Subject: Low rack carrier for our hire fleet

Dear all,

We hire out driverless carriers to warehouses by the month. We need a low one that drives under a loaded rack, lifts it, takes it to the picking station and sets it down. We expect to need 800 a year.

Our racks stand 310 mm clear of the floor, with 1,300 mm between their legs both ways. They weigh up to 1,600 kg and are loaded evenly. Once lifted, their feet must clear the floor by at least 25 mm. A lift may take 6 s. The carrier must also turn on the spot under a raised rack while the rack keeps its heading, a quarter turn in 5 s at most.

Routes run up 3% ramps and over dips of 8 mm, and empty carriers also pass 900 mm doorways. We want 1 m/s with a full rack and 8 hours of mixed work on one charge. Our tail lifts take 250 kg. The routes have 100 mm square code labels along their middle, and each rack has one under its centre. Our docks have two charging contacts, 44 mm apart and 83 mm above the floor.

The sites are indoor, dry and dusty, and people walk in the aisles, so ISO 3691-4 applies. Hirers are rough with the machines: they scrape racks, hit posts and drive over debris. Their own fitters must be able to change a worn wheel or a broken panel on site with hand tools.

We know you as a builder of industrial vehicles in small series. Your tools are made for runs of hundreds or thousands, and your final line is a few fitters with hand tools and a bench press.

Kind regards,
Fleet purchasing

**Design reasoning**

**What the rack and the floor ask**

The lifted weight is 1,600 kg plus about 50 kg of frame, turntable and plate: 1,650 × 9.81 = 16.2 kN. Carrier and rack together press on the floor with 1,825 × 9.81 = 17.9 kN. On a 3% ramp that needs 0.54 kN, and rolling at 2% needs 0.36 kN, so the drive wheels must push with about 0.9 kN.

The rack sets the shape. I settle on 290 mm lowered and a 68 mm stroke. At 275 mm the feet would clear a level floor by 33 mm, but only by 23 mm at the foot of a ramp and by 20 mm over a dip. The ends are arcs about the middle, so the body turns in a 1,146 mm circle between the legs.

**Keeping the drive wheels on the ground**

Two drive wheels on the middle axle let the carrier spin in place, and casters at both ends hold it level. With a rigid chassis, a dip under the drive wheels leaves everything on four casters: 17.9 / 4 = 4.5 kN each, against a rating of 3.9 kN, and no grip. Sprung drive wheels fail the other way. At a friction of 0.4 they need 0.9 / 0.4 = 2.2 kN of spring force, and the empty carrier weighs no more than that, so its casters would bear nothing.

I therefore split the chassis into two halves on a cross hinge, 80 mm behind the axle, with 4° of swing each way. The load itself then presses the drive wheels down. For the empty carrier, two springs of about 250 N each lift the rear half against a steel bar on the front half. Posts through the bar stop the swing both ways.

**A lift that lies flat**

A scissor lift is the obvious low mechanism. With 450 mm arms and 30 mm of starting height it needs 16.2 × 449 / 30 = 242 kN of push. Four screw columns avoid that, but they would stand in both halves and lock the hinge.

I use two cross levers with 90 mm arms, coupled by two ties and swung by one crank. Each lever carries 8.1 kN at its tips. At the top of the stroke the ties pull 8.1 × 83.3 / 55.8 = 12.1 kN between them, and the rod pulls 21 kN. The crank's throw is 26.5 mm, so it needs 21 × 26.5 = 557 N·m, or about 620 with friction by estimate. The 400:1 reducer gives 650 N·m rated and 1,300 peak. Its output bearings take 25 kN. Both ends of the stroke are dead centres, so a raised rack rests without motor torque.

The front lever is pinned straight to the lift frame. The rear one holds it through two drop links, which leave the hinge free.

**Why the hinge sits above the ties**

The ties pull the two halves together, 50 mm below the hinge. That adds to the load on the rear casters: (8.1 × 82 + 12.1 × 50) / 245 = 5.2 kN, plus about 0.4 kN of own weight, against 7.8 kN for the pair. With the hinge 50 mm below the ties, the sign changes and only 0.2 kN is left, so the carrier would balance on two wheels. As built, the drive wheels keep about 8 kN, and 0.9 kN of push needs a friction of only 0.11.

**Levers, pins and castings**

The lever tubes are S355, 45 mm outside and 20 mm inside. The rear one is bent most: 6 kN × 139 mm / 8.6 cm³ = 97 MPa. Arms, ties, links and rod are laser cut from S355 plate, which needs no tools. The lever eyes are reamed after welding, so that weld distortion does not reach the pins. Pins are 20 mm 42CrMo4, hardened and ground, in composite bushes that need no grease.

Both chassis halves and the lift frame are sand cast in A356. A welded frame would need many bosses, towers and seats fitted one by one, while 800 a year justifies patterns. Casting asks for draft, and for machining stock on every seat.

**Turning under the rack**

A four-point slewing bearing with 176 outer teeth sits on the lift frame, under a 10 mm plate of 6061. A 15 mm spacer ring between the two brings the plate to its height. Its friction under load is about 16 kN × 0.21 m × 0.01 = 34 N·m. An 18-tooth pinion on a 40:1 gearmotor gives 440 N·m at 46°/s. The bearing's 354 mm bore leaves room for a fixed camera that reads the rack's label. A camera on the turning side would need a slip ring.

**Wheels and drives**

Each 200 mm polyurethane wheel is carried by the bearings of its own 25:1 reducer. The 750 W motor gives 56 N·m at the wheel, so the pair pushes with 2 × 56 / 0.1 = 1,120 N. At 3,000 rpm the carrier runs at 2 × π × 0.2 = 1.26 m/s. Motors lie inward along the axle, which keeps the width to 810 mm over the hub caps. The same motor drives the lift. The front casters stand 98 mm off the centre line, so their treads stay clear of the floor labels on a straight run.

**Seeing people, and taking knocks**

A laser scanner looks out of a slot at each end: 145° in front, with 15° more through each corner window, and 160° behind. Both ends have a contact bumper and a stop button. These, with the scanners, break a two-channel relay chain that removes drive power and closes the brakes.

The outer shell is ABS, moulded in aluminium tools that suit this volume. It is split above the wheels with a 12 mm gap at the top, so that the halves can swing.

**Power and cables**

A 51.2 V, 40 Ah battery lies in the rear half, with the charging pads in the tail. The drives and controller sit in the front half. Cables cross the hinge in saddles on the wheel guards, and slack loops follow the lift frame.

**Assembly and service**

The halves are pinned together first, then the casters go on. Crank, rod, front lever and ties are joined on the bench and lowered in as one, and so are the lift frame, links and rear lever. Spring bar and drive modules go in between these two. Turntable, tail, battery and covers follow, and the spacer ring and the plate come last. All pivot pins go in from outside.

**Check against the brief**

The model that follows still lacks four changes asked for below, the thicker spacer ring, the stronger casters, the floor camera's new place and the flank sensors, and all four hold up its release.

- 1,600 kg: to be tested. The sums close, but the lift has only about 5% between estimated and rated torque.
- Under the rack: met, 290 mm high against 310. With the hinge at its 4° stop and the tail low, the rear links sink (82 + 63 × 83.3 / 69) × 0.07 = 11 mm and the plate's front edge rises 11 × 253 / 323 = 9 mm, which leaves 11 mm. At the other stop, with the tail high, the plate's rear edge, 575 mm behind the front lever's tips, rises 11 × 575 / 323 = 20 mm and touches the rack, but that takes debris 245 × 0.07 = 17 mm high under both rear casters. With these 8 mm higher than the other wheels, the edge rises 20 × 8 / 17 = 9 mm, which again leaves 11 mm.
- Between the legs: met, a 1,146 mm circle in 1,300.
- Doorways: met, 810 mm in 900.
- Feet clear by 25 mm: met on a level floor, 290 + 68 − 310 = 48 mm, but not shown for a ramp and a dip together. At the foot of a ramp a rack foot hangs up to 325 mm behind the rear casters, which takes 0.03 × 325 = 10 mm. With the rear casters in an 8 mm dip, the rear links sink 8 × (82 + 50 × 83.3 / 55.8) / 245 = 5.1 mm and a foot, 811 mm behind the front lever's tips, 5.1 × 811 / 323 = 13 mm. Both at once leave 48 − 10 − 13 = 25 mm, with nothing over for the width of the rack's feet or the give of tyres, bushes and plate. These have to be worked out before release, and the spacer ring made thicker by what they take.
- Lift in 6 s: met, 180° at 45°/s is 4 s, and about 4.6 s with ramps.
- Quarter turn in 5 s: to be tested. The drives need 2 s plus ramps, but the flank sensors asked for below may call for a slower turn.
- 1 m/s loaded: met, 1.26 m/s.
- 3% ramp: met, 1,120 N rated against about 890.
- 8 mm dips: missed under one caster, else to be tested. Under both drive wheels the hinge allows about 10 mm, but a dip under one rear caster can put up to 5.6 kN on the other, which is rated for 3.9 kN. On a 3% ramp a load centred about 1 m above the levers, by estimate, also acts 30 mm further back; by the 70 mm case below, that makes 5.6 + (7.8 − 5.6) × 30 / 70 = 6.5 kN. The casters must be rated for 800 kg, or 7.8 kN; their size, and the room for larger wells beside the battery, have to be worked out.
- 8 hours: to be tested. The battery gives 2,048 / 8 = 256 W on average, while rolling a full rack at 1 m/s takes about 355 W at the wheels, and the electronics about 50 W more, so it depends on the share of empty running. We must ask you for that share, and work out the battery's size from it with the drives' losses.
- 250 kg: met, 225 kg.
- Dock contacts: met, 44 mm apart and 83 mm high.
- Labels: missed on the floor, to be tested under the rack. The floor camera looks through a 35 mm opening 30 mm above the floor, so it sees only part of a 100 mm label. It needs a wider opening and a higher place, to be worked out between the ties and clear of the spring bar.
- ISO 3691-4: not met, and still to be tested. The flanks are not watched, which is the main open point: a turn on the spot can hit someone beside the carrier. Safety-rated sensors in the relay chain must watch the strip that the corners sweep whenever the carrier turns, but not on a straight run, where the posts of a 900 mm doorway stand in it; what switches them must be safety-rated too, and their reach and the turning speed have to be worked out.
- Knocks, debris and dust: to be tested.
- Repair with hand tools: met, but slowly. Two screws of each cover lie under the plate, and in the reverse order of assembly a wheel comes out after plate, hub cap, trim ring, covers, the cables in the wheel guard's saddles, and the guard itself.
- 800 a year: processes chosen for it; not costed.

Even loading matters. With the load's centre 70 mm behind the middle, the rear casters bear about 7.8 kN when the carrier reverses, which is all that the pair is rated for.

design.py (build123d, millimetres) builds the pieces and their assembly, and ends with product, the parts list, where each made piece names the folder of its shop programs. Its other words: bodies: what moves as one, the first standing still; joins: how the copies of a body hold; joints: a tree, each at 0 in the pose drawn; stops: copies that meet at the end of a range; loops: pins that close a linkage; couples: gears, screws, belts and cables; rolls: how it runs on the floor; springs: their two ends; cables: drawn only; order: each copy with the way it comes from, and how far; show: about six seconds of the product at work; along: threaded on before the wire is fixed; carries: the load of its use; yearly: how many are made in a year; spec: the ratings, loads, sizes and flows of such a product; drives: what moves each axis; tools: tool points with their payload; tolerances: datums, sizes and fits that matter, by piece. Part 1 of 4:

FILE: design.py
"""Low-profile lifting warehouse AGV: hinged cast chassis, differential drive, crank lift and turntable.

The origin is on the floor between the drive wheels. The nose points to -y; +x is the robot's left.
"""
import math
from functools import cache

from build123d import *


def sin(a):
    return math.sin(math.radians(a))


def cos(a):
    return math.cos(math.radians(a))


def tan(a):
    return math.tan(math.radians(a))


def polar(r, a, about=(0, 0)):
    return about[0] + r * cos(a), about[1] + r * sin(a)


def ring_of(r, count, start=0, about=(0, 0)):
    return [polar(r, start + 360 * k / count, about) for k in range(count)]


def both(points):
    """The points and their mirror images across the centre line."""
    return [(s * p[0], *p[1:]) for s in (1, -1) for p in points]


def turned_by(point, angle, about):
    u, v = point[0] - about[0], point[1] - about[1]
    return about[0] + u * cos(angle) - v * sin(angle), about[1] + u * sin(angle) + v * cos(angle)


def heading(a, b):
    return math.degrees(math.atan2(b[1] - a[1], b[0] - a[0]))


# ---------------------------------------------------------------- body
BODY_R, BODY_X, BODY_CORNER = 564, 389, 100  # plan at the covers' lower edge
CORNER_X = BODY_X - BODY_CORNER
CORNER_Y = math.sqrt((BODY_R - BODY_CORNER) ** 2 - CORNER_X**2)
CLEARANCE, FLOOR_Z, RIM_Z, SKIRT_Z, TOP_Z, DECK_Z = 30, 42, 61, 62, 243, 233
COVER_WALL, COVER_DRAFT, COVER_EDGE = 4, 1, 7
CROWN_Y, CROWN_R = 400, 1070  # the top falls away toward both ends
BROW_R, BROW_X, BROW_FOOT_X, BROW_Z = 573, 145, 181, 210
DECK_X, DECK_Y, DECK_CORNER, BOW_R = 355, 434, 70, 1450
LIFT_OPENING_R, NOTCH_X, NOTCH_Y = 278, 316, (84, 213)
SPLIT_FRONT, SPLIT_REAR = 4, 16
FLARE_X, FLARE_R, FLARE_ANGLE = 403, 92, 22  # the cone round each wheel
ARCH_FRONT, ARCH_REAR = 87.5, 94
SIDE_SCREW_Y, SIDE_SCREW_Z = 112, 80
FRONT_POSTS, REAR_POSTS, STANDOFF_L = both([(22, -345)]), both([(280, 252)]), 170
STANDOFF_Z = DECK_Z - COVER_WALL - STANDOFF_L
DISPLAY_W, DISPLAY_D, DISPLAY_Y, DISPLAY_GLASS = 190, 76, -512, 1.5
BUMPER_T, BUMPER_H, BUMPER_END_FRONT, BUMPER_END_REAR, BUMPER_CAP = 8, 13, -276, 244, 26
BUMPER_LEADS, LEAD_Z, LEAD_HOLE = (BUMPER_END_FRONT + BUMPER_CAP / 2, BUMPER_END_REAR - BUMPER_CAP / 2), 45, 4.5

# ---------------------------------------------------------------- nose and tail
MASK_INSET, MASK_WALL, MASK_END_Y, MASK_Z = 14, 3, -388, (43, 218)
SLOT_X, SLOT_Z, SLOT_SPLAY, SLOT_BACK_Y = 131, (152, 191), 34, -499  # the scanner sees 145 degrees through it, and 15 more through each corner window
TAIL_SLOT_X, TAIL_SLOT_Z = 195, (163, 191)  # 160 degrees for the rear scanner
FUNNEL_W, FUNNEL_H, FUNNEL_Z, FUNNEL_Y = 104, 54, 74, -521
MASK_SCREW_X, MASK_SCREW_Z, MASK_PAD_Y, CUP_FLOOR = 102, 52, -533, 2.5
PANE_X, PANE_Z = (234, 352, 362), (155, 200)
PANEL_ANGLE = 27  # the button panels face this far to each side
SEAM_Y = -380  # the cheeks are mouldings of their own, with a seam behind each corner
CHEEK_Z, CHEEK_WALL = 147, 3
WINDOW_U, WINDOW_Z = (-85, -66, 90), (78, 132)  # u runs along a panel, outward
TRAY_R, TRAY_WALL, BUTTON_Z, BUTTON_HOLE = 535, 2, 105, 22.3
START_U, STOP_U, POWER_U = -36, 9, 64
RESET_U, RELEASE_U, SPEAKER_U = -36, 4, 58
CHEEK_SCREWS = [(99, 82), (99, 128), (-88, 118)]
LENS_U, LENS_Z, LENS_WALL = (-101, -93, 109), (43.5, 61.5), 2
NOSE_RIM_R = 540  # the casting steps back behind mask and lights
LEAD_U, LIGHT_LEAD_Z = -60, 52  # where a light's lead passes the rim
LIGHT_LEAD_R = math.sqrt(NOSE_RIM_R**2 - LEAD_U**2)
TAIL_INSET, TAIL_BAND_Y, TAIL_BAND_Z, TAIL_DROP_X = 4.2, 338, (160, 210), 150
TAIL_SCREW_X, TAIL_SCREW_Z, TAIL_PAD_Y = 128, 73, 535
TAIL_STOP_X, TAIL_STOP_Z, TAIL_STOP_Y, TAIL_POCKET = 100, 122, 537, (80, 64)  # the stop's head stands proud; the battery isolator has the other pocket
CHARGE_W, CHARGE_Z, CHARGE_Y = 96, (64, 102), (522, 556)

# ---------------------------------------------------------------- sheet brackets
SHEET, BRACKET_T, MAST_T = 2, 3, 4
BEND_R = {SHEET: 2, BRACKET_T: 3, MAST_T: 8}  # inside, by thickness
BEND = {t: r + t for t, r in BEND_R.items()}  # outside
MAST_Y, MAST_X, MAST_Z, MAST_FOOT = 470, 28, (46, 214), 42  # the scanner bracket's upright
WING_X, WING_ANGLE, WING_RUN, WING_TAB, WING_Z = 38, 24, 98, 26, (196, MAST_Z[1])  # the wings lie above the beam
WING_SCREW_X, WING_SCREW_Z = 151, sum(WING_Z) / 2
WING_Y = MAST_Y + WING_RUN * sin(WING_ANGLE) + (BEND_R[MAST_T] + BEND[MAST_T]) * (1 - cos(WING_ANGLE))
MAST_SCREWS = both([(21, 500)])
SCANNER_W, SCANNER_D, SCANNER_Z = 58, 46, (127, 159, 164, 196)  # base, collar, optics; the beam is at the slot's middle
SCANNER_SCREWS = both([(20, 135), (20, 152)])
CAMERA_SCREWS = both([(9, FUNNEL_Z)])
PANEL_FOOT_Z, PANEL_TOP, PANEL_FOOT_U, PANEL_FOOT_R = 64, 137, (-26, 50), 498
PANEL_SCREWS = [(-14, 509), (37, 509)]

# ---------------------------------------------------------------- plate and turntable
PLATE_X, PLATE_Y, PLATE_CORNER, PLATE_Z, PLATE_T = 339, 414, 55, 290, 10
SPACER_D, SPACER_T = (418, 520), 15  # the ring between bearing and plate: it keeps the rack's feet clear on ramps and dips
PLATE_BORE, PLATE_BORE_CHAMFER, PLATE_CHAMFER, PLATE_SINK = 356, 6, 1.5, 5
PLATE_SCREWS = ring_of(250, 10, -90)
PLATE_DOWELS, PLATE_JACKS = ring_of(222, 2, 0), ring_of(222, 2, 90)
PLATE_SERVICE_HOLE, SERVICE_D, PLATE_SINK_D = (-30, 350), 12, 15
WELL_X, WELL_Y, WELL_DEPTH, WELL_FLOOR, WELL_WALL, WELL_FLANGE = 93, 64, 62, 24, 2.5, 24
WELL_SCREWS = both([(108, -40), (108, 40)])
RACK_LIGHT_D, UPPER_CAMERA_SCREWS = 35, [(17, 17), (-17, -17)]  # the camera's sealed barrel, with lens and ring light, fills the well's floor
MODULE, RING_TEETH, PINION_TEETH, BACKLASH = 3, 176, 18, 0.2
RING_BORE, RING_RACE, RING_PCD = 354, 416, 384
FRAME_Z, FRAME_T, FRAME_R, FRAME_RIB_Z = 234, 12, 208, 200
TEETH_Z, PINION_ANGLE = (238, 256), 30
PINION_XY = polar(MODULE * (RING_TEETH + PINION_TEETH) / 2, PINION_ANGLE)
RING_SCREWS, RING_DOWELS = ring_of(RING_PCD / 2, 12, 15), ring_of(RING_PCD / 2, 2, PINION_ANGLE)  # the dowels fix the gears' centres
TURN_PCD, TURN_PILOT = 72, 50
TURN_SCREWS = ring_of(TURN_PCD / 2, 4, 45, PINION_XY)
GUARD_HOLES = [(27, 27), (27, -27)]  # from the pinion's middle, along and across the line of centres
GUARD_SCREWS = [turned_by((PINION_XY[0] + u, PINION_XY[1] + v), PINION_ANGLE, PINION_XY) for u, v in GUARD_HOLES]
ZERO_SWITCH, ZERO_MARK_D, ZERO_MARK_DEPTH = (-234, 0), 20, 11  # the mark under the outer ring is the switch's free zone to IEC 60947-5-2

# ---------------------------------------------------------------- wheels
AXLE_Z, WHEEL_D, WHEEL_X, WHEEL_W, RIM_D, BOND_LINE = 100, 200, 319, 55, 170, 0.05
TRIM_D, CAP_D, CAP_BOSS_D, CAP_X, CAP_PCD = 170, 146, 104, 395, 128
DRIVE_PLATE_X, DRIVE_PLATE_T, DRIVE_PILOT, DRIVE_PCD, HUB_PCD, HUB_X = 292, 15, 90, 112, 62, 348
DRIVE_SCREWS, DRIVE_DOWELS = both([(88, 72), (88, 97)]), both([(77, 84.5)])  # y and z
DRIVE_POST_Y, DRIVE_POST_Z = (67, 103), 109  # the posts end below the bores of hinge and lever
MUDGUARD_R, MUDGUARD_X, MUDGUARD_FOOT, MUDGUARD_NOTCH = 106, (DRIVE_PLATE_X, 377), 62, (369, 95)  # inside; the notch passes a cover lug
MUDGUARD_SCREW_X, MUDGUARD_SCREW_ZS = DRIVE_PLATE_X + DRIVE_PLATE_T / 2, (84.5, 120)
SADDLE_X, SADDLE_YS, SADDLE_PITCH, SADDLE_OPENING, SADDLE_T = sum(MUDGUARD_X) / 2, (-30, 30), 66, (52, 9), 1.5  # the harness lies on the wheel guards
SADDLE_SCREWS = [(SADDLE_X + s * SADDLE_PITCH / 2, y) for y in SADDLE_YS for s in (1, -1)]
CASTER_D, CASTER_TRAIL, CASTER_WELL, CASTER_TOP, CASTER_PLATE_T, CASTER_BOLT_R = 75, 20, 66, 100, 10, 79
CASTERS = both([(98, -425)]) + both([(265, 345)])
CASTER_TURNS = [270, 270, 0, 180]  # the way that the first plate screw points

# ---------------------------------------------------------------- hinge and lift (points are y and z)
PIN_D, BUSH_D, BUSH_FLANGE, EYE_W, EYE_R, ARM_T, LEAD_IN = 20, 23, 1.5, 20, 22, 12, 0.5
END_PLAY, FORK_PLAY, CLIP_PLAY = 0.5, 1, 2  # beside a machined face, beside rolled plate, under a tie pin's circlip: each plate may be 0.9 too thick
FORK_GAP = EYE_W + 2 * (BUSH_FLANGE + FORK_PLAY)
FORK_W, LEG_W = FORK_GAP + 2 * ARM_T, FORK_GAP - 2 * (BUSH_FLANGE + END_PLAY)
PIN_FLANGE_D, PIN_FLANGE_T, PIN_PCD = 2 * EYE_R, 5, 31  # a pivot pin is screwed to its fork's outer cheek
HINGE_X, HINGE, HINGE_R, HINGE_RANGE = 190, (80, 132), 23, 4  # high above the ties, whose pull then loads the casters at both ends
HINGE_W, HINGE_FLOOR = FORK_GAP - 2 * (BUSH_FLANGE + 0.2), HINGE[1] - HINGE_R - 6  # the forks brace the rear half's arms sideways
SPRING_X, SPRING_Y, POST_Z = 68, 185, 76
BAR_Z, BAR_T, BAR_W, BAR_SCREWS_Y, BAR_DOWEL_Y = 104, 25, 44, (-18, 80), 31
BAR_END_Y, BAR_BRIDGES = SPRING_Y + 28, ((-36, -10), (60, 100))  # the bar's two legs are joined over the ties, and brace the front casting
SPRING_D, SPRING_WIRE, SPRING_L, SPRING_FREE = 42, 4, 45, 66  # it stands on the bar and lifts the rear half's post: this presses the drive wheels down
POST_D, POST_NECK, LIMIT_CAP_D, LIMIT_SPIGOT_D, LIMIT_CAP_T = 34, 20, 44, 32, 5
POST_SHOULDER_Z = round(HINGE[1] + (BAR_Z - HINGE[1] - (SPRING_Y + POST_D / 2 - HINGE[0]) * sin(HINGE_RANGE)) / cos(HINGE_RANGE) - 0.05, 1)
POST_TOP_Z = round(HINGE[1] + (BAR_Z + BAR_T - HINGE[1] + (SPRING_Y + LIMIT_SPIGOT_D / 2 - HINGE[0]) * sin(HINGE_RANGE)) / cos(HINGE_RANGE) + 0.05, 1)
SPRING_Z, LIMIT_SCREW_Z = BAR_Z + BAR_T, POST_Z + 80
STROKE, LIFT_ARM, FORK_ARM, FORK_LEAD, LINK_L, TIE_T = 68, 90, 70, 15, 70, 10
SWING = math.degrees(math.asin(STROKE / 2 / LIFT_ARM))  # each way from level
PIVOTS = [(-78, 138), (245, 138)]
TIPS = [polar(LIFT_ARM, 180 + SWING, p) for p in PIVOTS]
FORK_ANGLE = -90 - FORK_LEAD + SWING
FORKS = [polar(FORK_ARM, FORK_ANGLE, p) for p in PIVOTS]
LINK_TOP = (TIPS[1][0], TIPS[1][1] + LINK_L)
ARM_X, TUBE_D, TUBE_X, HUB_R, STUB_BUSH_L = 135, 45, 167, 35, 21.5
TOWER_X = (TUBE_X + BUSH_FLANGE + END_PLAY, TUBE_X + BUSH_FLANGE + END_PLAY + 25)
TOWER_R, TOWER_FOOT, STUB_FLANGE_D, STUB_FLANGE_T, STUB_PCD = 28, 34, 54, 6, 39
CRANK, THROW, CRANK_D, CRANK_X, CRANK_PCD = (-258, 122), 26.5, 118, (-33, -13), 94
CRANK_ANGLE = heading(CRANK, FORKS[0])  # lowered, the crank stands at dead centre
CRANK_PIN = polar(THROW, CRANK_ANGLE, CRANK)
ROD_L = math.dist(CRANK_PIN, FORKS[0])
CRANK_SCREWS, CRANK_DOWEL = ring_of(CRANK_PCD / 2, 6, 30), polar(30, 120)  # the pilot centres the disc, and one dowel clocks it
FOOT_X, FOOT_HALF, FOOT_T, FOOT_SLOT = (-184, -42), 90, 12, 12  # the lift reducer's feet; the slot's walls take the rod's pull
FOOT_SCREWS = [(x, CRANK[0] + s * 80) for x in (-54, -90, -173) for s in (1, -1)]

# ---------------------------------------------------------------- castings and what stands in them
DRAFT, STOCK, CAST_FILLET, PAD_Z, BOSS_Z, WALL_Z, TRAY_Z, TRAY_T = 1.5, 2.5, 3.5, 46, 60, 100, 109, 4
JOINT_Y = (109, 119)  # where the front casting ends and the rear one begins
TYRE_OPENING = (312, 381, 104)  # from x, to x, half length
FLOOR_CAMERA_SCREWS = both([(13, 33)])
SWITCH_SCREWS = [(52, CRANK[0] + s * 12) for s in (1, -1)]
SWITCH_X, SWITCHES = 32, [polar(THROW + 4, CRANK_ANGLE + a, CRANK) for a in (0, 180)]
TRAY_X, TRAY_Y = (80, 372), (-341, -199)
TRAY_SCREWS = [(181, -225), (181, -315), (362, -270)]
UNIT_Y, DRIVE_XS, CONTROLLER_X, UNIT_PITCH = -270, (212, 251, 290, 329), 128, 124
BOARD_AT, BOARD_W, BOARD_D, BOARD_T = (-292, -166), 150, 96, 1.6
BOARD_HOLES = both([(70, -43), (70, 43)])
# The board's sockets: x, y, poles
BOARD_PLUGS = {
    "J16": (-59, -40, 2), "J8": (-50, -40, 2), "J14": (-41, -40, 2), "J12": (-32, -40, 2), "J5": (-20.5, -40, 4), "J9": (-4, -40, 6),
    "J3": (12.5, -40, 4), "J11": (24, -40, 2), "J13": (33, -40, 2), "J15": (42, -40, 2), "J18": (55, -40, 4), "J7": (58, -28, 8),
    "J6": (-57, 40, 4), "J4": (-43, 40, 4), "J10": (-26, 40, 6), "J2": (-8, 40, 5), "J19": (10, 40, 2), "J1": (48, 40, 4),
}
RADIO_AT, RADIO_PITCH = (290, -156), 124
ANTENNAS = both([(352, -352)])
BATTERY_X, BATTERY_Y, BATTERY_Z = 174, (290, 460), (46, 208)
BATTERY_SCREWS = both([(84, 280), (150, 470)])
CONVERTER_AT, CONVERTER_PITCH = (-250, 184), 108
CONTACTOR_AT, CONTACTOR_PITCH = (-312, 166), 56
FUSE_AT, FUSE_PITCH = (-357, 174), 76
CHARGE_SCREWS, CHARGE_STUDS = both([(39, 533)]), both([(22, sum(CHARGE_Z) / 2)])

PITCH = {3: 0.5, 4: 0.7, 5: 0.8, 6: 1, 8: 1.25, 10: 1.5, 12: 1.75}
CORE = {3: 2.5, 4: 3.3, 5: 4.2, 6: 5, 8: 6.8, 10: 8.5, 12: 10.2}
CLEAR = {3: 3.4, 4: 4.5, 5: 5.5, 6: 6.6, 8: 9, 10: 11, 12: 13.5}
DRILL_POINT = 140
DOWEL_HOLE, DOWEL_SET, BUSH_PRESS = 7.97, 12, 0.06  # an 8 mm dowel's press hole and its depth in steel; a free bush's oversize
DOWEL_SLOT = 1.5  # the slot for a dowel that only clocks is so much longer than wide
LOW = (Align.CENTER, Align.CENTER, Align.MIN)
HIGH = (Align.CENTER, Align.CENTER, Align.MAX)
PANEL = Plane(origin=(0, 0, 0), x_dir=(cos(PANEL_ANGLE), sin(PANEL_ANGLE), 0), z_dir=(sin(PANEL_ANGLE), -cos(PANEL_ANGLE), 0))
OTHER_PANEL = Plane(origin=(0, 0, 0), x_dir=(cos(PANEL_ANGLE), -sin(PANEL_ANGLE), 0), z_dir=(-sin(PANEL_ANGLE), -cos(PANEL_ANGLE), 0))


# ================================================================ sketches and features that many pieces share
def level(z):
    return Plane.XY.offset(z)


def across(x):
    """The plane square to the axle at x; its sketches are in y and z."""
    return Plane.YZ.offset(x)


def ahead(y):
    """The plane that faces the nose at y; its sketches are in x and z."""
    return Plane.XZ.offset(-y)


def outline(points, radius=0):
    area = sum(a[0] * b[1] - b[0] * a[1] for a, b in zip(points, points[1:] + points[:1]))
    with BuildSketch() as sketch:
        Polygon(*(points if area > 0 else points[::-1]), align=None)
        if radius:
            fillet(sketch.vertices(), radius)
    return sketch.sketch


def oblong(x0, x1, y0, y1, radius=0):
    return outline([(x0, y0), (x1, y0), (x1, y1), (x0, y1)], radius)


def symmetric(points, radius=0):
    return outline(points + [(-x, y) for x, y in points[::-1]], radius)


def rounded(sketch, radius):
    """The sketch with every true corner filleted."""
    corners = []
    for vertex in sketch.vertices():
        ways = [e.tangent_at(k) for e in sketch.edges() for k in (0, 1) if (e @ k - Vector(vertex)).length < 1e-4]
        if abs(ways[0].dot(ways[1])) < cos(2):
            corners.append(vertex)
    with BuildSketch() as soft:
        add(sketch)
        fillet([v for v in soft.vertices() if any((Vector(v) - Vector(c)).length < 1e-4 for c in corners)], radius)
    return soft.sketch


def merged(*sketches, less=()):
    with BuildSketch() as sketch:
        add(list(sketches))
        if less:
            add(list(less), mode=Mode.SUBTRACT)
    return sketch.sketch


def discs(d, *points):
    with BuildSketch() as sketch:
        with Locations(*(points or [(0, 0)])):
            Circle(d / 2)
    return sketch.sketch


def strap(a, ra, b, rb):
    """Two round ends joined by their tangents."""
    way, lean = heading(a, b), math.degrees(math.acos((ra - rb) / math.dist(a, b)))
    with BuildSketch() as sketch:
        with BuildLine():
            ThreePointArc(polar(ra, way + lean, a), polar(ra, way + 180, a), polar(ra, way - lean, a))
            Line(polar(ra, way - lean, a), polar(rb, way - lean, b))
            ThreePointArc(polar(rb, way - lean, b), polar(rb, way, b), polar(rb, way + lean, b))
            Line(polar(rb, way + lean, b), polar(ra, way + lean, a))
        make_face()
    return sketch.sketch


def dowel_slot(first, second):
    """A dowel or pilot locates at the first point; the dowel at the second only clocks, in this slot along their line."""
    a, b = (polar(s * DOWEL_SLOT / 2, heading(first, second), second) for s in (1, -1))
    return strap(a, 4, b, 4)


def prism(plane, sketch, amount, taper=0):
    """The sketch carried from the plane by amount, narrowing on its way by the taper."""
    with BuildPart() as upright:
        for face in sketch.faces():
            extrude(face if face.normal_at().Z > 0 else -face, abs(amount), taper=taper)
        if amount < 0:
            mirror(about=Plane.XY, mode=Mode.REPLACE)
    with BuildPart() as solid:
        add(plane.location * upright.part)
    return solid.part


def revolved(profile):
    """A profile of (radius, z) turned about the z axis."""
    with BuildPart() as solid:
        revolve(Plane.XZ * outline(profile), Axis.Z)
    return solid.part


def toward(point, way):
    return Location(Plane(origin=point, z_dir=way))


def drill_depth(d, depth):
    return depth + math.ceil(2 * PITCH[d])


@cache
def tapped(d, depth):
    """A blind tapped hole that runs down from z = 0."""
    core, end = CORE[d] / 2, drill_depth(d, depth)
    return revolved([(0, 0), (d / 2, 0), (d / 2, -depth), (core, -depth), (core, -end), (0, -end - core / tan(DRILL_POINT / 2))])


@cache
def drilled(d, depth, point=118):
    return revolved([(0, 0), (d / 2, 0), (d / 2, -depth), (0, -depth - d / 2 / tan(point / 2))])


@cache
def bore(d, length, both_ends=True):
    """A through hole that runs down from z = 0, with a lead-in at its mouth, or at each end."""
    r = d / 2
    far = [(r, LEAD_IN - length), (r + LEAD_IN, -length)] if both_ends else [(r, -length)]
    return revolved([(0, 0), (r + LEAD_IN, 0), (r, -LEAD_IN), *far, (0, -length)])


def placed(shape, plane, points):
    return [plane.location * Location(p) * shape for p in points]


def mirrored(shape):
    with BuildPart() as other:
        add(shape)
        mirror(about=Plane.YZ, mode=Mode.REPLACE)
    return other.part


# ================================================================ covers: ABS, moulded in aluminium tools
def plan(inset=0, brow=False):
    """The body seen from above: two arcs about the middle, straight sides, round corners."""
    with BuildSketch() as sketch:
        Circle(BODY_R - inset)
        Rectangle(2 * (BODY_X - inset), 3 * BODY_R, mode=Mode.INTERSECT)
        fillet(sketch.vertices(), BODY_CORNER - inset)
        if brow:
            top = Vector(BROW_X, -math.sqrt((BROW_R - inset) ** 2 - BROW_X**2))
            foot = Vector(BROW_FOOT_X, -math.sqrt((BODY_R - inset) ** 2 - BROW_FOOT_X**2))
            with BuildSketch():
                Circle(BROW_R - inset)
                add(symmetric([tuple(2 * top - foot)[:2], tuple(2 * foot - top)[:2]]), mode=Mode.INTERSECT)
            fillet([v for v in sketch.vertices() if v.Y < 0 and BROW_X - 1 < abs(v.X) < BROW_FOOT_X + 1], 18)
    return sketch.sketch


def bowed(half_x, half_y, corner, grow=0):
    """The outline of plate and deck: bowed ends, straight sides."""
    with BuildSketch() as sketch:
        Rectangle(2 * (half_x + grow), 3 * half_y)
        for s in (1, -1):
            with Locations((0, s * (BOW_R - half_y))):
                Circle(BOW_R + grow, mode=Mode.INTERSECT)
        fillet(sketch.vertices(), corner + grow)
    return sketch.sketch


@cache
def flank(inset, brow=False):
    """The body's wall with its draft, as a solid."""
    return prism(level(CLEARANCE), plan(inset - (SKIRT_Z - CLEARANCE) * tan(COVER_DRAFT), brow), TOP_Z - CLEARANCE + 5, COVER_DRAFT)


def flare_section(r):
    with BuildSketch() as sketch:
        with BuildLine():
            ThreePointArc((r, 0), (0, r), (-r, 0))
            Polyline((-r, 0), (-r, -AXLE_Z), (r, -AXLE_Z), (r, 0))
        make_face()
    return sketch.sketch


FLARE = Plane(origin=(FLARE_X, 0, AXLE_Z), x_dir=(0, 1, 0), z_dir=(cos(COVER_DRAFT), 0, sin(COVER_DRAFT)))
FLARE_DEPTH = 18


def side_screw(side, end):
    """The place of a cover's side screw on the flare's slope; z points out."""
    point = FLARE.from_local_coords((end * SIDE_SCREW_Y, SIDE_SCREW_Z - AXLE_Z, -(SIDE_SCREW_Y - FLARE_R) * tan(FLARE_ANGLE)))
    way = FLARE.z_dir * cos(FLARE_ANGLE) + FLARE.x_dir * end * sin(FLARE_ANGLE)
    return Plane(origin=(side * point.X, point.Y, point.Z), z_dir=(side * way.X, way.Y, way.Z))


@cache
def cover_skin(inset):
    """Both covers as one solid; with the wall as inset, the room inside them."""
    with BuildPart() as skin:
        add(flank(inset, brow=True))
        with BuildSketch(Plane.YZ):
            with BuildLine():
                for s in (1, -1):
                    end = polar(CROWN_R - inset, 90 - s * 11, (s * CROWN_Y, TOP_Z - CROWN_R))
                    TangentArc((s * CROWN_Y, TOP_Z - inset), end, tangent=(s, 0))
                    Polyline(end, (end[0], 0), (0, 0))
                Line((-CROWN_Y, TOP_Z - inset), (CROWN_Y, TOP_Z - inset))
            make_face()
        extrude(amount=BODY_R, both=True, mode=Mode.INTERSECT)
        shoulder = [e for e in skin.edges() if e.bounding_box().min.Z > BROW_Z and not (e.geom_type == GeomType.LINE and abs(e.tangent_at().X) > 0.99)]
        fillet(shoulder, COVER_EDGE - inset)
        flare = prism(FLARE.offset(-FLARE_DEPTH - inset / cos(FLARE_ANGLE)), flare_section(FLARE_R + FLARE_DEPTH / tan(FLARE_ANGLE)), FLARE_DEPTH, 90 - FLARE_ANGLE)
        add([flare, mirrored(flare)])
        add(prism(level(TOP_Z + 1), bowed(DECK_X, DECK_Y, DECK_CORNER, inset), DECK_Z - inset - TOP_Z - 1, 10), mode=Mode.SUBTRACT)
    return skin.part


def lift_opening(notch):
    with BuildSketch() as sketch:
        Circle(LIFT_OPENING_R)
        if notch:
            add(oblong(0, NOTCH_X, *NOTCH_Y, 12))
    return prism(level(DECK_Z + 1), sketch.sketch, -8, 3)


def arch(r):
    """Both wheel arches; each opens outward, for its slide."""
    one = prism(across(FLARE_X + 60), discs(2 * (r + 64 * tan(2)), (0, AXLE_Z)), -86, 2)
    return [one, mirrored(one)]


def cover_half(end, split):
    far = end * 2 * BODY_R
    return prism(across(-BODY_R), outline([(split - end * (TOP_Z - SKIRT_Z) * tan(1), SKIRT_Z), (far, SKIRT_Z), (far, TOP_Z + 9), (split + end * 9 * tan(1), TOP_Z + 9)]), 2 * BODY_R)


def nose_opening(gap=0):
    return prism(across(-BODY_R), outline([(SEAM_Y - gap, CLEARANCE - 5), (SEAM_Y - gap - 3, BROW_Z - gap), (-2 * BODY_R, BROW_Z - gap), (-2 * BODY_R, CLEARANCE - 5)]), 2 * BODY_R)


DISPLAY_TILT = math.degrees(math.asin((-DISPLAY_Y - CROWN_Y) / CROWN_R))
DISPLAY = Plane(origin=(0, DISPLAY_Y, TOP_Z - CROWN_R * (1 - cos(DISPLAY_TILT)) - 1.7), x_dir=(1, 0, 0), z_dir=(0, -sin(DISPLAY_TILT), cos(DISPLAY_TILT)))


def cover_holes(end):
    sides = [prism(side_screw(s, end).offset(2), discs(CLEAR[5]), -8) for s in (1, -1)]
    return sides + [prism(level(DECK_Z + 2), merged(discs(CLEAR[6], *(REAR_POSTS if end > 0 else FRONT_POSTS)), discs(SPRUE_HOLE, (0, end * COVER_GATE_Y))), -8)]


COVER_GATE_Y, SPRUE_HOLE = 300, 8  # the sprue is drilled out; its hole lies under the plate


@cache
def front_cover_moulding():
    with BuildPart() as cover:
        add(cover_skin(0))
        add(cover_skin(COVER_WALL), mode=Mode.SUBTRACT)
        add(cover_half(-1, SPLIT_FRONT), mode=Mode.INTERSECT)
        add([nose_opening(), lift_opening(False), *arch(ARCH_FRONT)], mode=Mode.SUBTRACT)
        add(prism(DISPLAY.offset(3), oblong(-DISPLAY_W / 2 - 1, DISPLAY_W / 2 + 1, -DISPLAY_D / 2 - 1, DISPLAY_D / 2 + 1, 2), -3, 12), mode=Mode.SUBTRACT)
        add(prism(DISPLAY.offset(1), oblong(-DISPLAY_W / 2 + 5, DISPLAY_W / 2 - 5, -DISPLAY_D / 2 + 5, DISPLAY_D / 2 - 5, 3), -6, 10), mode=Mode.SUBTRACT)
    return cover.part


def make_front_cover():
    with BuildPart() as cover:
        add(front_cover_moulding())
        add(cover_holes(-1), mode=Mode.SUBTRACT)
    return cover.part


@cache
def tail_opening():
    """The band round the tail, with bevelled edges, and the drop in its middle."""
    with BuildPart() as opening:
        add(prism(level(TAIL_BAND_Z[0] - 3), symmetric([(BODY_X - 12, TAIL_BAND_Y + 8), (BODY_X + 8, TAIL_BAND_Y - 6), (BODY_X + 8, BODY_R + 20)]), TAIL_BAND_Z[1] - TAIL_BAND_Z[0] + 6))
        add(prism(level(TAIL_BAND_Z[0] - 3), plan(-6), 8, 68), mode=Mode.SUBTRACT)
        add(prism(level(TAIL_BAND_Z[1] + 3), plan(-5), -8, 68), mode=Mode.SUBTRACT)
        add(prism(ahead(BODY_R + 10), symmetric([(TAIL_DROP_X, SKIRT_Z - 10), (TAIL_DROP_X + 8, TAIL_BAND_Z[0] + 15)]), 50, 2))
    return opening.part


@cache
def rear_cover_moulding():
    with BuildPart() as cover:
        add(cover_skin(0))
        add(cover_skin(COVER_WALL), mode=Mode.SUBTRACT)
        add(cover_half(1, SPLIT_REAR), mode=Mode.INTERSECT)
        add([tail_opening(), lift_opening(True), *arch(ARCH_REAR)], mode=Mode.SUBTRACT)
    return cover.part


def make_rear_cover():
    with BuildPart() as cover:
        add(rear_cover_moulding())
        add(cover_holes(1), mode=Mode.SUBTRACT)
    return cover.part


# ---------------------------------------------------------------- masks
@cache
def mask_skin(inset):
    return prism(level(CLEARANCE), plan(MASK_INSET + inset), TOP_Z - CLEARANCE)


def on_arc(r, x):
    return math.sqrt(r * r - x * x)


def screw_cup(face_y, pad_y, x, z, wall):
    """A sunk seat for a mask screw, as a solid; with the wall, what is hollowed out of it."""
    end = math.copysign(1, face_y)
    start = pad_y + end * wall
    return prism(ahead(face_y), discs(14 - 1.8 * wall, *both([(x, z)])), face_y - start, 1)


def wing_bosses(end, skin_r):
    root = end * (on_arc(skin_r, WING_SCREW_X) + 1)
    with BuildPart() as bosses:
        add(prism(ahead(root), discs(7.5, *both([(WING_SCREW_X, WING_SCREW_Z)])), root - end * WING_Y, 0.6))
    return bosses.part


def wing_pilots(end, depth):
    return prism(ahead(end * WING_Y), discs(2.8, *both([(WING_SCREW_X, WING_SCREW_Z)])), -end * depth, 0.6)


def funnel(wall):
    """The obstacle camera's funnel; with the wall, its back."""
    with BuildPart() as solid:
        for y, w, h, r in ((MASK_INSET - BODY_R - 1, FUNNEL_W, FUNNEL_H, 5), (FUNNEL_Y, 26, 22, 3)):
            with BuildSketch(ahead(y + wall)):
                with Locations((0, FUNNEL_Z)):
                    RectangleRounded(w + 1.6 * wall, h + 1.6 * wall, r + 0.8 * wall)
        loft(ruled=True)
    return solid.part


def scanner_bay(wall):
    """The slot runs in to the scanner between splayed walls, and is open at the back; with the wall, its outside."""
    front, side_y = MASK_INSET - BODY_R - 1, -on_arc(BODY_R - MASK_INSET, SLOT_X) + wall / cos(SLOT_SPLAY)
    splay = [(SLOT_X + (side_y - y) / tan(SLOT_SPLAY), y) for y in (front, SLOT_BACK_Y)]
    with BuildPart() as bay:
        add(prism(ahead(front), oblong(-SLOT_X - wall, SLOT_X + wall, SLOT_Z[0] - wall, SLOT_Z[1] + wall, 5 + wall), front - SLOT_BACK_Y, 1))
        add(prism(level(0), symmetric(splay), TOP_Z), mode=Mode.INTERSECT)
    return bay.part


@cache
def nose_mask_room():
    with BuildPart() as room:
        add(mask_skin(MASK_WALL))
        add(scanner_bay(MASK_WALL), mode=Mode.SUBTRACT)
        add(prism(ahead(SLOT_BACK_Y + 1), oblong(-SCANNER_W / 2 - 3, SCANNER_W / 2 + 3, SLOT_Z[0] - 8, SLOT_Z[1] + 8), SLOT_BACK_Y + MAST_Y + SCANNER_D + 4, 1))  # the scanner's notch
        add([funnel(MASK_WALL), wing_bosses(-1, BODY_R - MASK_INSET - MASK_WALL), screw_cup(MASK_INSET - BODY_R, MASK_PAD_Y, MASK_SCREW_X, MASK_SCREW_Z, 0)], mode=Mode.SUBTRACT)
        add(wing_pilots(-1, 12))
        add(prism(ahead(MASK_END_Y), oblong(-BODY_R, BODY_R, 0, TOP_Z + 20), -BODY_R))
    return room.part


def make_nose_mask():
    front = MASK_INSET - BODY_R
    with BuildPart() as mask:
        add(mask_skin(0))
        add(prism(ahead(MASK_END_Y + 1), symmetric([(118, MASK_Z[0] - 2), (172, CHEEK_Z - 3), (BODY_X, CHEEK_Z - 3), (BODY_X, MASK_Z[1] + 2)]), 170, 0.75), mode=Mode.INTERSECT)
        add(nose_mask_room(), mode=Mode.SUBTRACT)
        add([funnel(0), screw_cup(front, MASK_PAD_Y, MASK_SCREW_X, MASK_SCREW_Z, CUP_FLOOR)], mode=Mode.SUBTRACT)
        add(scanner_bay(0), mode=Mode.SUBTRACT)
        pane = prism(ahead(-510), outline([(PANE_X[0], PANE_Z[0] - 1), (PANE_X[1], PANE_Z[0] - 1), (PANE_X[2] + 1, PANE_Z[1] + 1), (PANE_X[0], PANE_Z[1] + 1)], 5), -115, 0.75)
        add([pane, mirrored(pane)], mode=Mode.SUBTRACT)
        add(prism(ahead(front), discs(16, (0, FUNNEL_Z)), -36, 1), mode=Mode.SUBTRACT)
        add(prism(ahead(front), discs(CLEAR[4], *both([(MASK_SCREW_X, MASK_SCREW_Z)])), -20), mode=Mode.SUBTRACT)
    return mask.part


@cache
def tail_skin(inset):
    """Like the flank, but with sides that close in toward the tail, for draft."""
    inset += TAIL_INSET - (SKIRT_Z - CLEARANCE) * tan(COVER_DRAFT)
    with BuildSketch() as sketch:
        Circle(BODY_R - inset)
        add(symmetric([(BODY_X - inset + 0.5, 300), (BODY_X - inset - 7, 600)]), mode=Mode.INTERSECT)
        fillet([v for v in sketch.vertices() if v.Y > CORNER_Y], BODY_CORNER - inset)
    return prism(level(CLEARANCE), sketch.sketch, TOP_Z - CLEARANCE, COVER_DRAFT)


TAIL_CONTROLS = both([(TAIL_STOP_X, TAIL_STOP_Z)])


def tail_pockets(wall):
    half_w, half_h = [size / 2 + wall for size in TAIL_POCKET]
    return [prism(ahead(BODY_R), oblong(x - half_w, x + half_w, z - half_h, z + half_h, 8 + wall), BODY_R - TAIL_STOP_Y + wall, 1.5) for x, z in TAIL_CONTROLS]


@cache
def tail_mask_room():
    with BuildPart() as room:
        add(tail_skin(MASK_WALL))
        add([*tail_pockets(MASK_WALL), wing_bosses(1, BODY_R - TAIL_INSET - MASK_WALL - 2), screw_cup(BODY_R, TAIL_PAD_Y, TAIL_SCREW_X, TAIL_SCREW_Z, 0)], mode=Mode.SUBTRACT)
        add(wing_pilots(1, 20))
        add(prism(ahead(TAIL_BAND_Y - 8), oblong(-BODY_R, BODY_R, 0, TOP_Z + 20), BODY_R))
    return room.part


def make_tail_mask():
    with BuildPart() as mask:
        add(tail_skin(0))
        shape = symmetric([(TAIL_DROP_X + 14, SKIRT_Z - 1.5), (TAIL_DROP_X + 22, TAIL_BAND_Z[0] - 11), (BODY_X + 6, TAIL_BAND_Z[0] - 11), (BODY_X + 6, TAIL_BAND_Z[1] + 10)])
        add(prism(ahead(TAIL_BAND_Y - 9), shape, -240, 0.75), mode=Mode.INTERSECT)
        add(tail_mask_room(), mode=Mode.SUBTRACT)
        add([*tail_pockets(0), screw_cup(BODY_R, TAIL_PAD_Y, TAIL_SCREW_X, TAIL_SCREW_Z, CUP_FLOOR)], mode=Mode.SUBTRACT)
        add(prism(ahead(BODY_R), oblong(-TAIL_SLOT_X, TAIL_SLOT_X, *TAIL_SLOT_Z, 5), 50, 1), mode=Mode.SUBTRACT)
        add(prism(ahead(BODY_R), oblong(-CHARGE_W / 2 - 2, CHARGE_W / 2 + 2, RIM_Z - 10, CHARGE_Z[1] + 2, 4), 20, 1), mode=Mode.SUBTRACT)
        add(prism(ahead(BODY_R), discs(BUTTON_HOLE, *TAIL_CONTROLS), 50), mode=Mode.SUBTRACT)
        add(prism(ahead(BODY_R), discs(CLEAR[4], *both([(TAIL_SCREW_X, TAIL_SCREW_Z)])), 32), mode=Mode.SUBTRACT)
    return mask.part


# ---------------------------------------------------------------- cheeks, trays and lenses, each built along its panel's axis
def to_panel(shape):
    return PANEL.location.inverse() * shape


def on_corner(inset, angle, z):
    return Vector(*polar(BODY_CORNER - inset, angle - 90, (CORNER_X, -CORNER_Y)), z)


def plane_through(a, b, c):
    return Plane(origin=a, z_dir=(b - a).cross(c - a))


INNER_BEVEL = plane_through(Vector(147, -on_arc(BODY_R, 147), 43), Vector(192, -on_arc(BODY_R - 1, 192), 141), Vector(108, -on_arc(BODY_R - MASK_INSET, 108), 43))
OUTER_BEVEL = plane_through(on_corner(MASK_INSET, 50, 153), on_corner(1.5, 63, 148), on_corner(MASK_INSET, 62, 205))


@cache
def cheek_form(inset):
    with BuildPart() as band:
        foot = level(CHEEK_Z - 3 - 1.15 * inset)
        add(prism(foot, plan(-10), 120))
        add(prism(foot, plan(-4), 22, 62), mode=Mode.SUBTRACT)
        split(bisect_by=OUTER_BEVEL.offset(-inset), keep=Keep.TOP)
    with BuildPart() as form:
        add(flank(inset))
        add(band.part, mode=Mode.SUBTRACT)
        split(bisect_by=INNER_BEVEL.offset(-inset), keep=Keep.BOTTOM)
    return form.part


def button_window(grow):
    (u0, u1, u2), (z0, z1) = WINDOW_U, WINDOW_Z
    return outline([(u0 - 1.4 * grow, z0 - grow), (u2 + grow, z0 - grow), (u2 + grow, z1 + grow), (u1 - 0.7 * grow, z1 + grow)], 5 + grow)


@cache
def cheek_room():
    with BuildPart() as room:
        add([to_panel(cheek_form(CHEEK_WALL)), to_panel(mask_skin(-0.3))])
        add(to_panel(prism(across(-BODY_R), outline([(SEAM_Y - 0.5, 0), (SEAM_Y - 4.3, 260), (0, 260), (0, 0)]), 2 * BODY_R)))
        add(prism(level(BODY_R), discs(8, *CHEEK_SCREWS), TRAY_R - TRAY_WALL - BODY_R, 0.6), mode=Mode.SUBTRACT)
        add(prism(level(TRAY_R - TRAY_WALL), discs(2.8, *CHEEK_SCREWS), 16, 0.6))
    return room.part


@cache
def make_left_cheek():
    with BuildPart() as cheek:
        add(to_panel(cheek_form(0)))
        edge = [(-160, LENS_Z[0] - 1.5), (LENS_U[0] - 0.5, LENS_Z[0] - 1.5), (LENS_U[1] - 0.5, SKIRT_Z - 0.6), (200, SKIRT_Z - 0.6), (200, BROW_Z - 0.3), (-160, BROW_Z - 0.3)]
        add(prism(level(490), outline(edge), 80, 0.75), mode=Mode.INTERSECT)
        add(cheek_room(), mode=Mode.SUBTRACT)
        add(prism(level(BODY_R + 1), button_window(0.3), -20, 1), mode=Mode.SUBTRACT)
    return cheek.part


def make_right_cheek():
    return mirrored(make_left_cheek())


def tray_hollow():
    return prism(level(BODY_R + 1), button_window(0), TRAY_R - BODY_R - 1, 2)


def button_tray(holes):
    with BuildPart() as tray:
        add(prism(level(BODY_R + 1), button_window(TRAY_WALL), TRAY_R - TRAY_WALL - BODY_R - 1, 2))
        add(to_panel(flank(CHEEK_WALL + 0.2)), mode=Mode.INTERSECT)
        add(tray_hollow(), mode=Mode.SUBTRACT)
        add(prism(level(TRAY_R + 1), holes, -TRAY_WALL - 2), mode=Mode.SUBTRACT)
    return tray.part


def left_holes():
    return discs(BUTTON_HOLE, *[(u, BUTTON_Z) for u in (START_U, STOP_U, POWER_U)])


def right_holes(grille):
    middle = (SPEAKER_U, BUTTON_Z)
    with BuildSketch() as sketch:
        add(discs(BUTTON_HOLE, (RESET_U, BUTTON_Z), (RELEASE_U, BUTTON_Z)))
        add(discs(3, middle, *ring_of(6.5, 6, 0, middle), *ring_of(13, 12, 0, middle)) if grille else discs(33, middle))
    return sketch.sketch


def make_left_button_tray():
    return button_tray(left_holes())


def make_right_button_tray():
    return mirrored(button_tray(right_holes(True)))


@cache
def nose_rim(grow):
    """The casting's recessed face behind the mask and the lights."""
    return prism(level(CLEARANCE), discs(2 * (NOSE_RIM_R + grow + (RIM_Z - CLEARANCE) * tan(DRAFT))), 60, DRAFT)


def lens_prism(inset):
    (u0, u1, u2), (z0, z1) = LENS_U, LENS_Z
    return prism(level(525), outline([(u0 + 1.5 * inset, z0 + inset - 0.4), (u2 - inset, z0 + inset - 0.4), (u2 - inset, z1 - inset + 0.4), (u1 + 0.7 * inset, z1 - inset + 0.4)]), 45, 0.75)


@cache
def lens_room():
    with BuildPart() as room:
        add(lens_prism(LENS_WALL))
        add(to_panel(flank(LENS_WALL)), mode=Mode.INTERSECT)
        add(to_panel(nose_rim(0.1)))
    return room.part


@cache
def make_left_light_lens():
    with BuildPart() as lens:
        add(lens_prism(0))
        add(to_panel(flank(0)), mode=Mode.INTERSECT)
        add(lens_room(), mode=Mode.SUBTRACT)
    return lens.part


def make_right_light_lens():
    return mirrored(make_left_light_lens())


def pane_room():
    return to_panel(mask_skin(MASK_WALL + 2.1))


@cache
def make_left_corner_window():
    with BuildPart() as step:  # the outer half stands up into the mask's opening
        add(to_panel(mask_skin(1.6)))
        add(prism(level(500), outline([(58, PANE_Z[0] + 1), (117, PANE_Z[0] + 1), (130, PANE_Z[1] - 1), (58, PANE_Z[1] - 1)], 3), 60, 1), mode=Mode.INTERSECT)
    with BuildPart() as pane:
        add(to_panel(mask_skin(MASK_WALL + 0.1)))
        add(prism(level(490), oblong(-26, 146, PANE_Z[0] - 7, PANE_Z[1] + 7, 3), 70, 1), mode=Mode.INTERSECT)
        add(step.part)
        add(pane_room(), mode=Mode.SUBTRACT)
    return pane.part


def make_right_corner_window():
    return mirrored(make_left_corner_window())


# ---------------------------------------------------------------- lifting plate and camera well
def make_lifting_plate():
    with BuildPart() as plate:
        extrude(bowed(PLATE_X, PLATE_Y, PLATE_CORNER), PLATE_T)
        chamfer(plate.edges().group_by(Axis.Z)[-1], PLATE_CHAMFER)
        with Locations((0, 0, PLATE_T)):
            CounterSinkHole(PLATE_BORE / 2, PLATE_BORE / 2 + PLATE_BORE_CHAMFER, counter_sink_angle=90)
            with Locations(*PLATE_SCREWS):
                CounterBoreHole(CLEAR[8] / 2, PLATE_SINK_D / 2, PLATE_SINK)
            with Locations(PLATE_DOWELS[0], *PLATE_JACKS):  # a dowel hole, and two tapped M8 for jacking screws
                Hole(4)
            with Locations(PLATE_SERVICE_HOLE):
                Hole(SERVICE_D / 2)
        extrude(dowel_slot(*PLATE_DOWELS), PLATE_T, mode=Mode.SUBTRACT)  # the other dowel's hole is a slot
    return plate.part


def make_plate_spacer():
    return prism(level(0), merged(discs(SPACER_D[1]), less=[discs(SPACER_D[0]), discs(CLEAR[8], *PLATE_SCREWS, *PLATE_DOWELS)]), SPACER_T)


def well_funnel(wall):
    with BuildPart() as solid:
        for z, x, y in ((0, WELL_X, WELL_Y), (-WELL_DEPTH - wall, WELL_FLOOR, WELL_FLOOR)):
            with BuildSketch(level(z)):
                RectangleRounded(2 * (x + 1.3 * wall), 2 * (y + 1.3 * wall), 4 + 1.3 * wall)
        loft(ruled=True)
    return solid.part


def make_camera_well():
    with BuildPart() as well:
        add(prism(level(0), oblong(-WELL_X - WELL_FLANGE, WELL_X + WELL_FLANGE, -WELL_Y - 12, WELL_Y + 12, 12), -WELL_WALL, 1))
        add(well_funnel(WELL_WALL))
        add(well_funnel(0), mode=Mode.SUBTRACT)
        Hole(RACK_LIGHT_D / 2 + 0.2)
        with Locations(*WELL_SCREWS):
            Hole(CLEAR[4] / 2)
        with Locations(*UPPER_CAMERA_SCREWS):
            Hole(CLEAR[3] / 2)
    return well.part


def well_lid_flat():
    with BuildSketch() as flat:
        Circle(RING_BORE / 2 - 3)
        RectangleRounded(2 * WELL_X + 1, 2 * WELL_Y + 1, 4, mode=Mode.SUBTRACT)
        add(discs(CLEAR[4], *WELL_SCREWS), mode=Mode.SUBTRACT)
    return flat.sketch


def make_well_lid():
    return prism(level(0), well_lid_flat(), SHEET)


# ================================================================ castings: A356-T6
def stand(sketch, top, base=FLOOR_Z - 2):
    """A drafted rib, pad or boss; the sketch is its foot."""
    return prism(level(base), sketch, top - base, DRAFT)


def sunk(sketch, floor, top=RIM_Z + 1):
    """A drafted hollow; the sketch is its mouth."""
    return prism(level(top), sketch, floor - top, DRAFT)


def basin(sketch, floor, top=RIM_Z + 1):
    """A drafted hollow with a fillet round its floor."""
    with BuildPart() as hollow:
        add(sunk(sketch, floor, top))
        fillet(hollow.faces().sort_by(Axis.Z)[0 if floor < top else -1].edges(), CAST_FILLET)
    return hollow.part

def rib(a, b, top, t=12, base=FLOOR_Z - 2):
    return stand(strap(a, t / 2, b, t / 2), top, base)


def lug(x0, x1, centre, r, foot, base, flat=4):
    """A lug about a pin along x, with draft from its base; x0 and x1 hold at its tip, whose round has a flat for the riser."""
    way = math.copysign(1, centre[1] - base)
    height = abs(centre[1] - base) + r + (0 if flat else 1)
    spread = height * tan(DRAFT)
    with BuildPart() as solid:
        add(prism(level(base), oblong(x0 - spread, x1 + spread, centre[0] - foot - 10, centre[0] + foot + 10), way * height, DRAFT))
        add(prism(across(x0 - 20), strap((centre[0], base), foot, centre, r + flat), x1 - x0 + 40), mode=Mode.INTERSECT)
    return solid.part


def span(side, a, b):
    return sorted((side * a, side * b))


def beside(side, face, way, y0, y1):
    """The room that a 20 mm cutter sweeps along an upright face at x = side * face."""
    return oblong(*span(side, face, face + way * 22), y0, y1, 10.5)


def caster_screws(k):
    return ring_of(CASTER_BOLT_R, 3, CASTER_TURNS[k], CASTERS[k])


def caster_ring(k):
    return stand(rounded(merged(discs(2 * CASTER_WELL + 24, CASTERS[k]), discs(27, *caster_screws(k))), 5), CASTER_TOP + STOCK)


def caster_seat(k):
    return [("caster seat", discs(2 * CASTER_WELL + 28, CASTERS[k]), CASTER_TOP)] + [("caster screw boss", discs(32, p), CASTER_TOP) for p in caster_screws(k)]


def cover_lug(side, end, t0, t1, n0, n1, radius):
    """A plan outline in the frame of a cover screw's lug: t along its face, n out of it."""
    screw = side_screw(side, end)
    face, way = screw.origin - screw.z_dir * (COVER_WALL + 0.2), heading((0, 0), (screw.z_dir.X, screw.z_dir.Y))
    return outline([turned_by((face.X + n, face.Y + t), way, (face.X, face.Y)) for n, t in ((n0, t0), (n1, t0), (n1, t1), (n0, t1))], radius)


def chassis_plan():
    grow = (SKIRT_Z - CLEARANCE) * tan(DRAFT)
    foot = FLARE_R + (FLARE_X + 1.5 - BODY_X + 10) / tan(FLARE_ANGLE)
    return merged(plan(-grow), symmetric([(BODY_X - 10, -foot), (FLARE_X + 1.5, -FLARE_R), (FLARE_X + 1.5, FLARE_R), (BODY_X - 10, foot)]))


def on_panel(points):
    """Plan positions of points (u, r) on both button panels."""
    return both([tuple(PANEL.from_local_coords((u, 0, r)))[:2] for u, r in points])


def ends_of(at, pitch, along_x=False):
    return [(at[0] + s * pitch / 2 * along_x, at[1] + s * pitch / 2 * (not along_x)) for s in (1, -1)]


BOARD_SCREWS = [(BOARD_AT[0] + x, BOARD_AT[1] + y) for x, y in BOARD_HOLES]
RADIO_SCREWS = ends_of(RADIO_AT, RADIO_PITCH, True)
POWER_SCREWS = ends_of(CONVERTER_AT, CONVERTER_PITCH) + ends_of(CONTACTOR_AT, CONTACTOR_PITCH) + ends_of(FUSE_AT, FUSE_PITCH)
BAR_SCREWS, BAR_DOWELS = both([(SPRING_X, y) for y in BAR_SCREWS_Y]), both([(SPRING_X, BAR_DOWEL_Y)])
BAR_DOWEL_HOLES = [("dowel", DOWEL_HOLE, 18, (*p, BAR_Z), (0, 0, -1)) for p in BAR_DOWELS]  # reamed through the screwed-down bar; the two then stay a pair
SPRINGS = both([(SPRING_X, SPRING_Y)])

# Bosses with one tapped hole each: thread, its depth, the boss's height, places
FRONT_BOSSES = [(5, 12, TRAY_Z, TRAY_SCREWS), (5, 12, PANEL_FOOT_Z, on_panel(PANEL_SCREWS)), (6, 13, STANDOFF_Z, FRONT_POSTS), (6, 13, BOSS_Z, ANTENNAS), (4, 9, BOSS_Z, RADIO_SCREWS), (3, 8, BOSS_Z + 4, BOARD_SCREWS)]
REAR_BOSSES = [(6, 13, STANDOFF_Z, REAR_POSTS), (4, 9, BOSS_Z, POWER_SCREWS)]
# Tapped holes in pads, in the same form
FRONT_TAPS = [(10, 23, CASTER_TOP, caster_screws(0) + caster_screws(1)), (10, 23, BOSS_Z, FOOT_SCREWS), (12, 28, BAR_Z, BAR_SCREWS), (5, 10, PAD_Z, [(x, -y) for x, y in MAST_SCREWS] + SWITCH_SCREWS), (4, 9, PAD_Z, FLOOR_CAMERA_SCREWS)]
REAR_TAPS = [(10, 23, CASTER_TOP, caster_screws(2) + caster_screws(3)), (12, 24, POST_Z, SPRINGS), (6, 11, PAD_Z, BATTERY_SCREWS), (5, 10, PAD_Z, MAST_SCREWS), (5, 12, CHARGE_Z[0], CHARGE_SCREWS)]


def boss_d(thread):
    return max(2 * thread + 5, 10)


def boss_cuts(bosses):
    return [("spot face", discs(boss_d(d) + 3, p), z) for d, _, z, points in bosses for p in points]


def tower_cuts(y):
    return [("lever tower", beside(s, face, way, y - 48, y + 48), PIVOTS[0][1] - TOWER_R) for s in (1, -1) for face, way in zip(TOWER_X, (-1, 1))]


def front_cuts():
    """What the cutter clears on the front casting: name, outline, floor."""
    cuts = caster_seat(0) + caster_seat(1) + tower_cuts(PIVOTS[0][0])
    cuts += [("reducer slot", oblong(FOOT_X[0] - 13, FOOT_X[1] + 17, CRANK[0] - FOOT_HALF - 0.1, CRANK[0] + FOOT_HALF + 0.1, 10.5), BOSS_Z)]
    for s in (1, -1):
        cuts += [("drive plate face", beside(s, DRIVE_PLATE_X, 1, *span(e, 54, 120)), RIM_Z) for e in (1, -1)]
        cuts += [("hinge fork", oblong(*span(s, HINGE_X - FORK_GAP / 2, HINGE_X + FORK_GAP / 2), HINGE[0] - 39, HINGE[0] + 39, 10.5), HINGE_FLOOR)]
        cuts += [("hinge fork's cheek", beside(s, HINGE_X + FORK_W / 2, 1, HINGE[0] - 39, HINGE[0] + 39), HINGE[1] - HINGE_R)]
        cuts += [("spring bar pad", oblong(*span(s, SPRING_X - 20, SPRING_X + 20), BAR_SCREWS_Y[0] - 24, BAR_SCREWS_Y[1] + 24, 10.5), BAR_Z)]
        cuts += [("mask pad", oblong(*span(s, MASK_SCREW_X - 18, MASK_SCREW_X + 18), MASK_PAD_Y - 11, MASK_PAD_Y, 5.2), FLOOR_Z)]
        cuts += [("cover lug", cover_lug(s, -1, -17, 17, 0, 11, 5.2), RIM_Z)]
    cuts += [("camera pad", oblong(-26, 26, -29, 45, 10.5), PAD_Z), ("mast pad", oblong(-31, 31, -MAST_Y - 46, -MAST_Y + 3, 10.5), PAD_Z)]
    cuts += [("switch pad", oblong(SWITCH_X - 1, SWITCH_X + 35, CRANK[0] - 26, CRANK[0] + 26, 10.5), PAD_Z)]
    return cuts + boss_cuts(FRONT_BOSSES)


def rear_cuts():
    cuts = caster_seat(2) + caster_seat(3) + tower_cuts(PIVOTS[1][0])
    for s in (1, -1):
        cuts += [("hinge arm side", beside(s, HINGE_X + w * HINGE_W / 2, w, HINGE[0] - 36, HINGE[0] + 46), HINGE[1] - HINGE_R - 0.5) for w in (1, -1)]
        cuts += [("limit post's seat", discs(POST_D + 12, (s * SPRING_X, SPRING_Y)), POST_Z)]
        cuts += [("battery rail", oblong(*span(s, 68, 167), BATTERY_Y[0] - 22, BATTERY_Y[1] + 22, 10.5), PAD_Z)]
        cuts += [("mask pad", oblong(*span(s, TAIL_SCREW_X - 18, TAIL_SCREW_X + 18), TAIL_PAD_Y, TAIL_PAD_Y + 11, 5.2), RIM_Z)]
        cuts += [("cover lug", cover_lug(s, 1, -17, 17, 0, 11, 5.2), RIM_Z)]
    cuts += [("mast pad", oblong(-31, 31, MAST_Y - 3, MAST_Y + 46, 10.5), PAD_Z), ("charging pad", oblong(-55, 55, CHARGE_Y[0] - 3, CHARGE_Y[1] - 4, 10.5), CHARGE_Z[0])]
    return cuts + boss_cuts(REAR_BOSSES)


def pinned_fork(s, x, centre):
    """A cast fork's bore and the threads for its pin's flange, all from outside."""
    face, inward = s * (x + FORK_W / 2), (-s, 0, 0)
    return [("ream", PIN_D, FORK_W + 2 * STOCK, (face, *centre), inward)] + [("tap through", 5, ARM_T, (face, *p), inward) for p in ring_of(PIN_PCD / 2, 2, 0, centre)]


def bushed_eye(s, x, width, centre):
    return [("bush seat", BUSH_D, width, (s * (x + width / 2), *centre), (-s, 0, 0))]


def side_holes(end):
    """Holes drilled in a jig: kind, diameter, depth, mouth, way in."""
    holes, pivot = [("drill", LEAD_HOLE, 14, (-BODY_X - 1, BUMPER_LEADS[end > 0], LEAD_Z), (1, 0, 0))], PIVOTS[end > 0]
    for s in (1, -1):
        inward, screw = (-s, 0, 0), side_screw(s, end)
        holes += [("ream", PIN_D, TOWER_X[1] - TOWER_X[0], (s * TOWER_X[1], *pivot), inward)]
        holes += [("tap", 5, 13, (s * TOWER_X[1], *p), inward) for p in ring_of(STUB_PCD / 2, 4, 45, pivot)]
        holes += [("tap", 5, 10, tuple(screw.origin - screw.z_dir * (COVER_WALL + 0.1)), tuple(-screw.z_dir))]
        if end > 0:
            holes += [*bushed_eye(s, HINGE_X, HINGE_W, HINGE), ("tap", 4, 11, (s * TAIL_SCREW_X, TAIL_PAD_Y, TAIL_SCREW_Z), (0, -1, 0))]
        else:
            holes += [*pinned_fork(s, HINGE_X, HINGE), ("tap", 4, 11, (s * MASK_SCREW_X, MASK_PAD_Y, MASK_SCREW_Z), (0, 1, 0))]
            holes += [("tap", 10, 23, (s * DRIVE_PLATE_X, *p), inward) for p in DRIVE_SCREWS]
            holes += [("dowel", DOWEL_HOLE, 18, (s * DRIVE_PLATE_X, *p), inward) for p in DRIVE_DOWELS]
            panel = PANEL if s > 0 else OTHER_PANEL
            holes += [("drill", LEAD_HOLE, 15, tuple(panel.from_local_coords((s * LEAD_U, LIGHT_LEAD_Z, LIGHT_LEAD_R + 1))), tuple(-panel.z_dir))]
    return holes
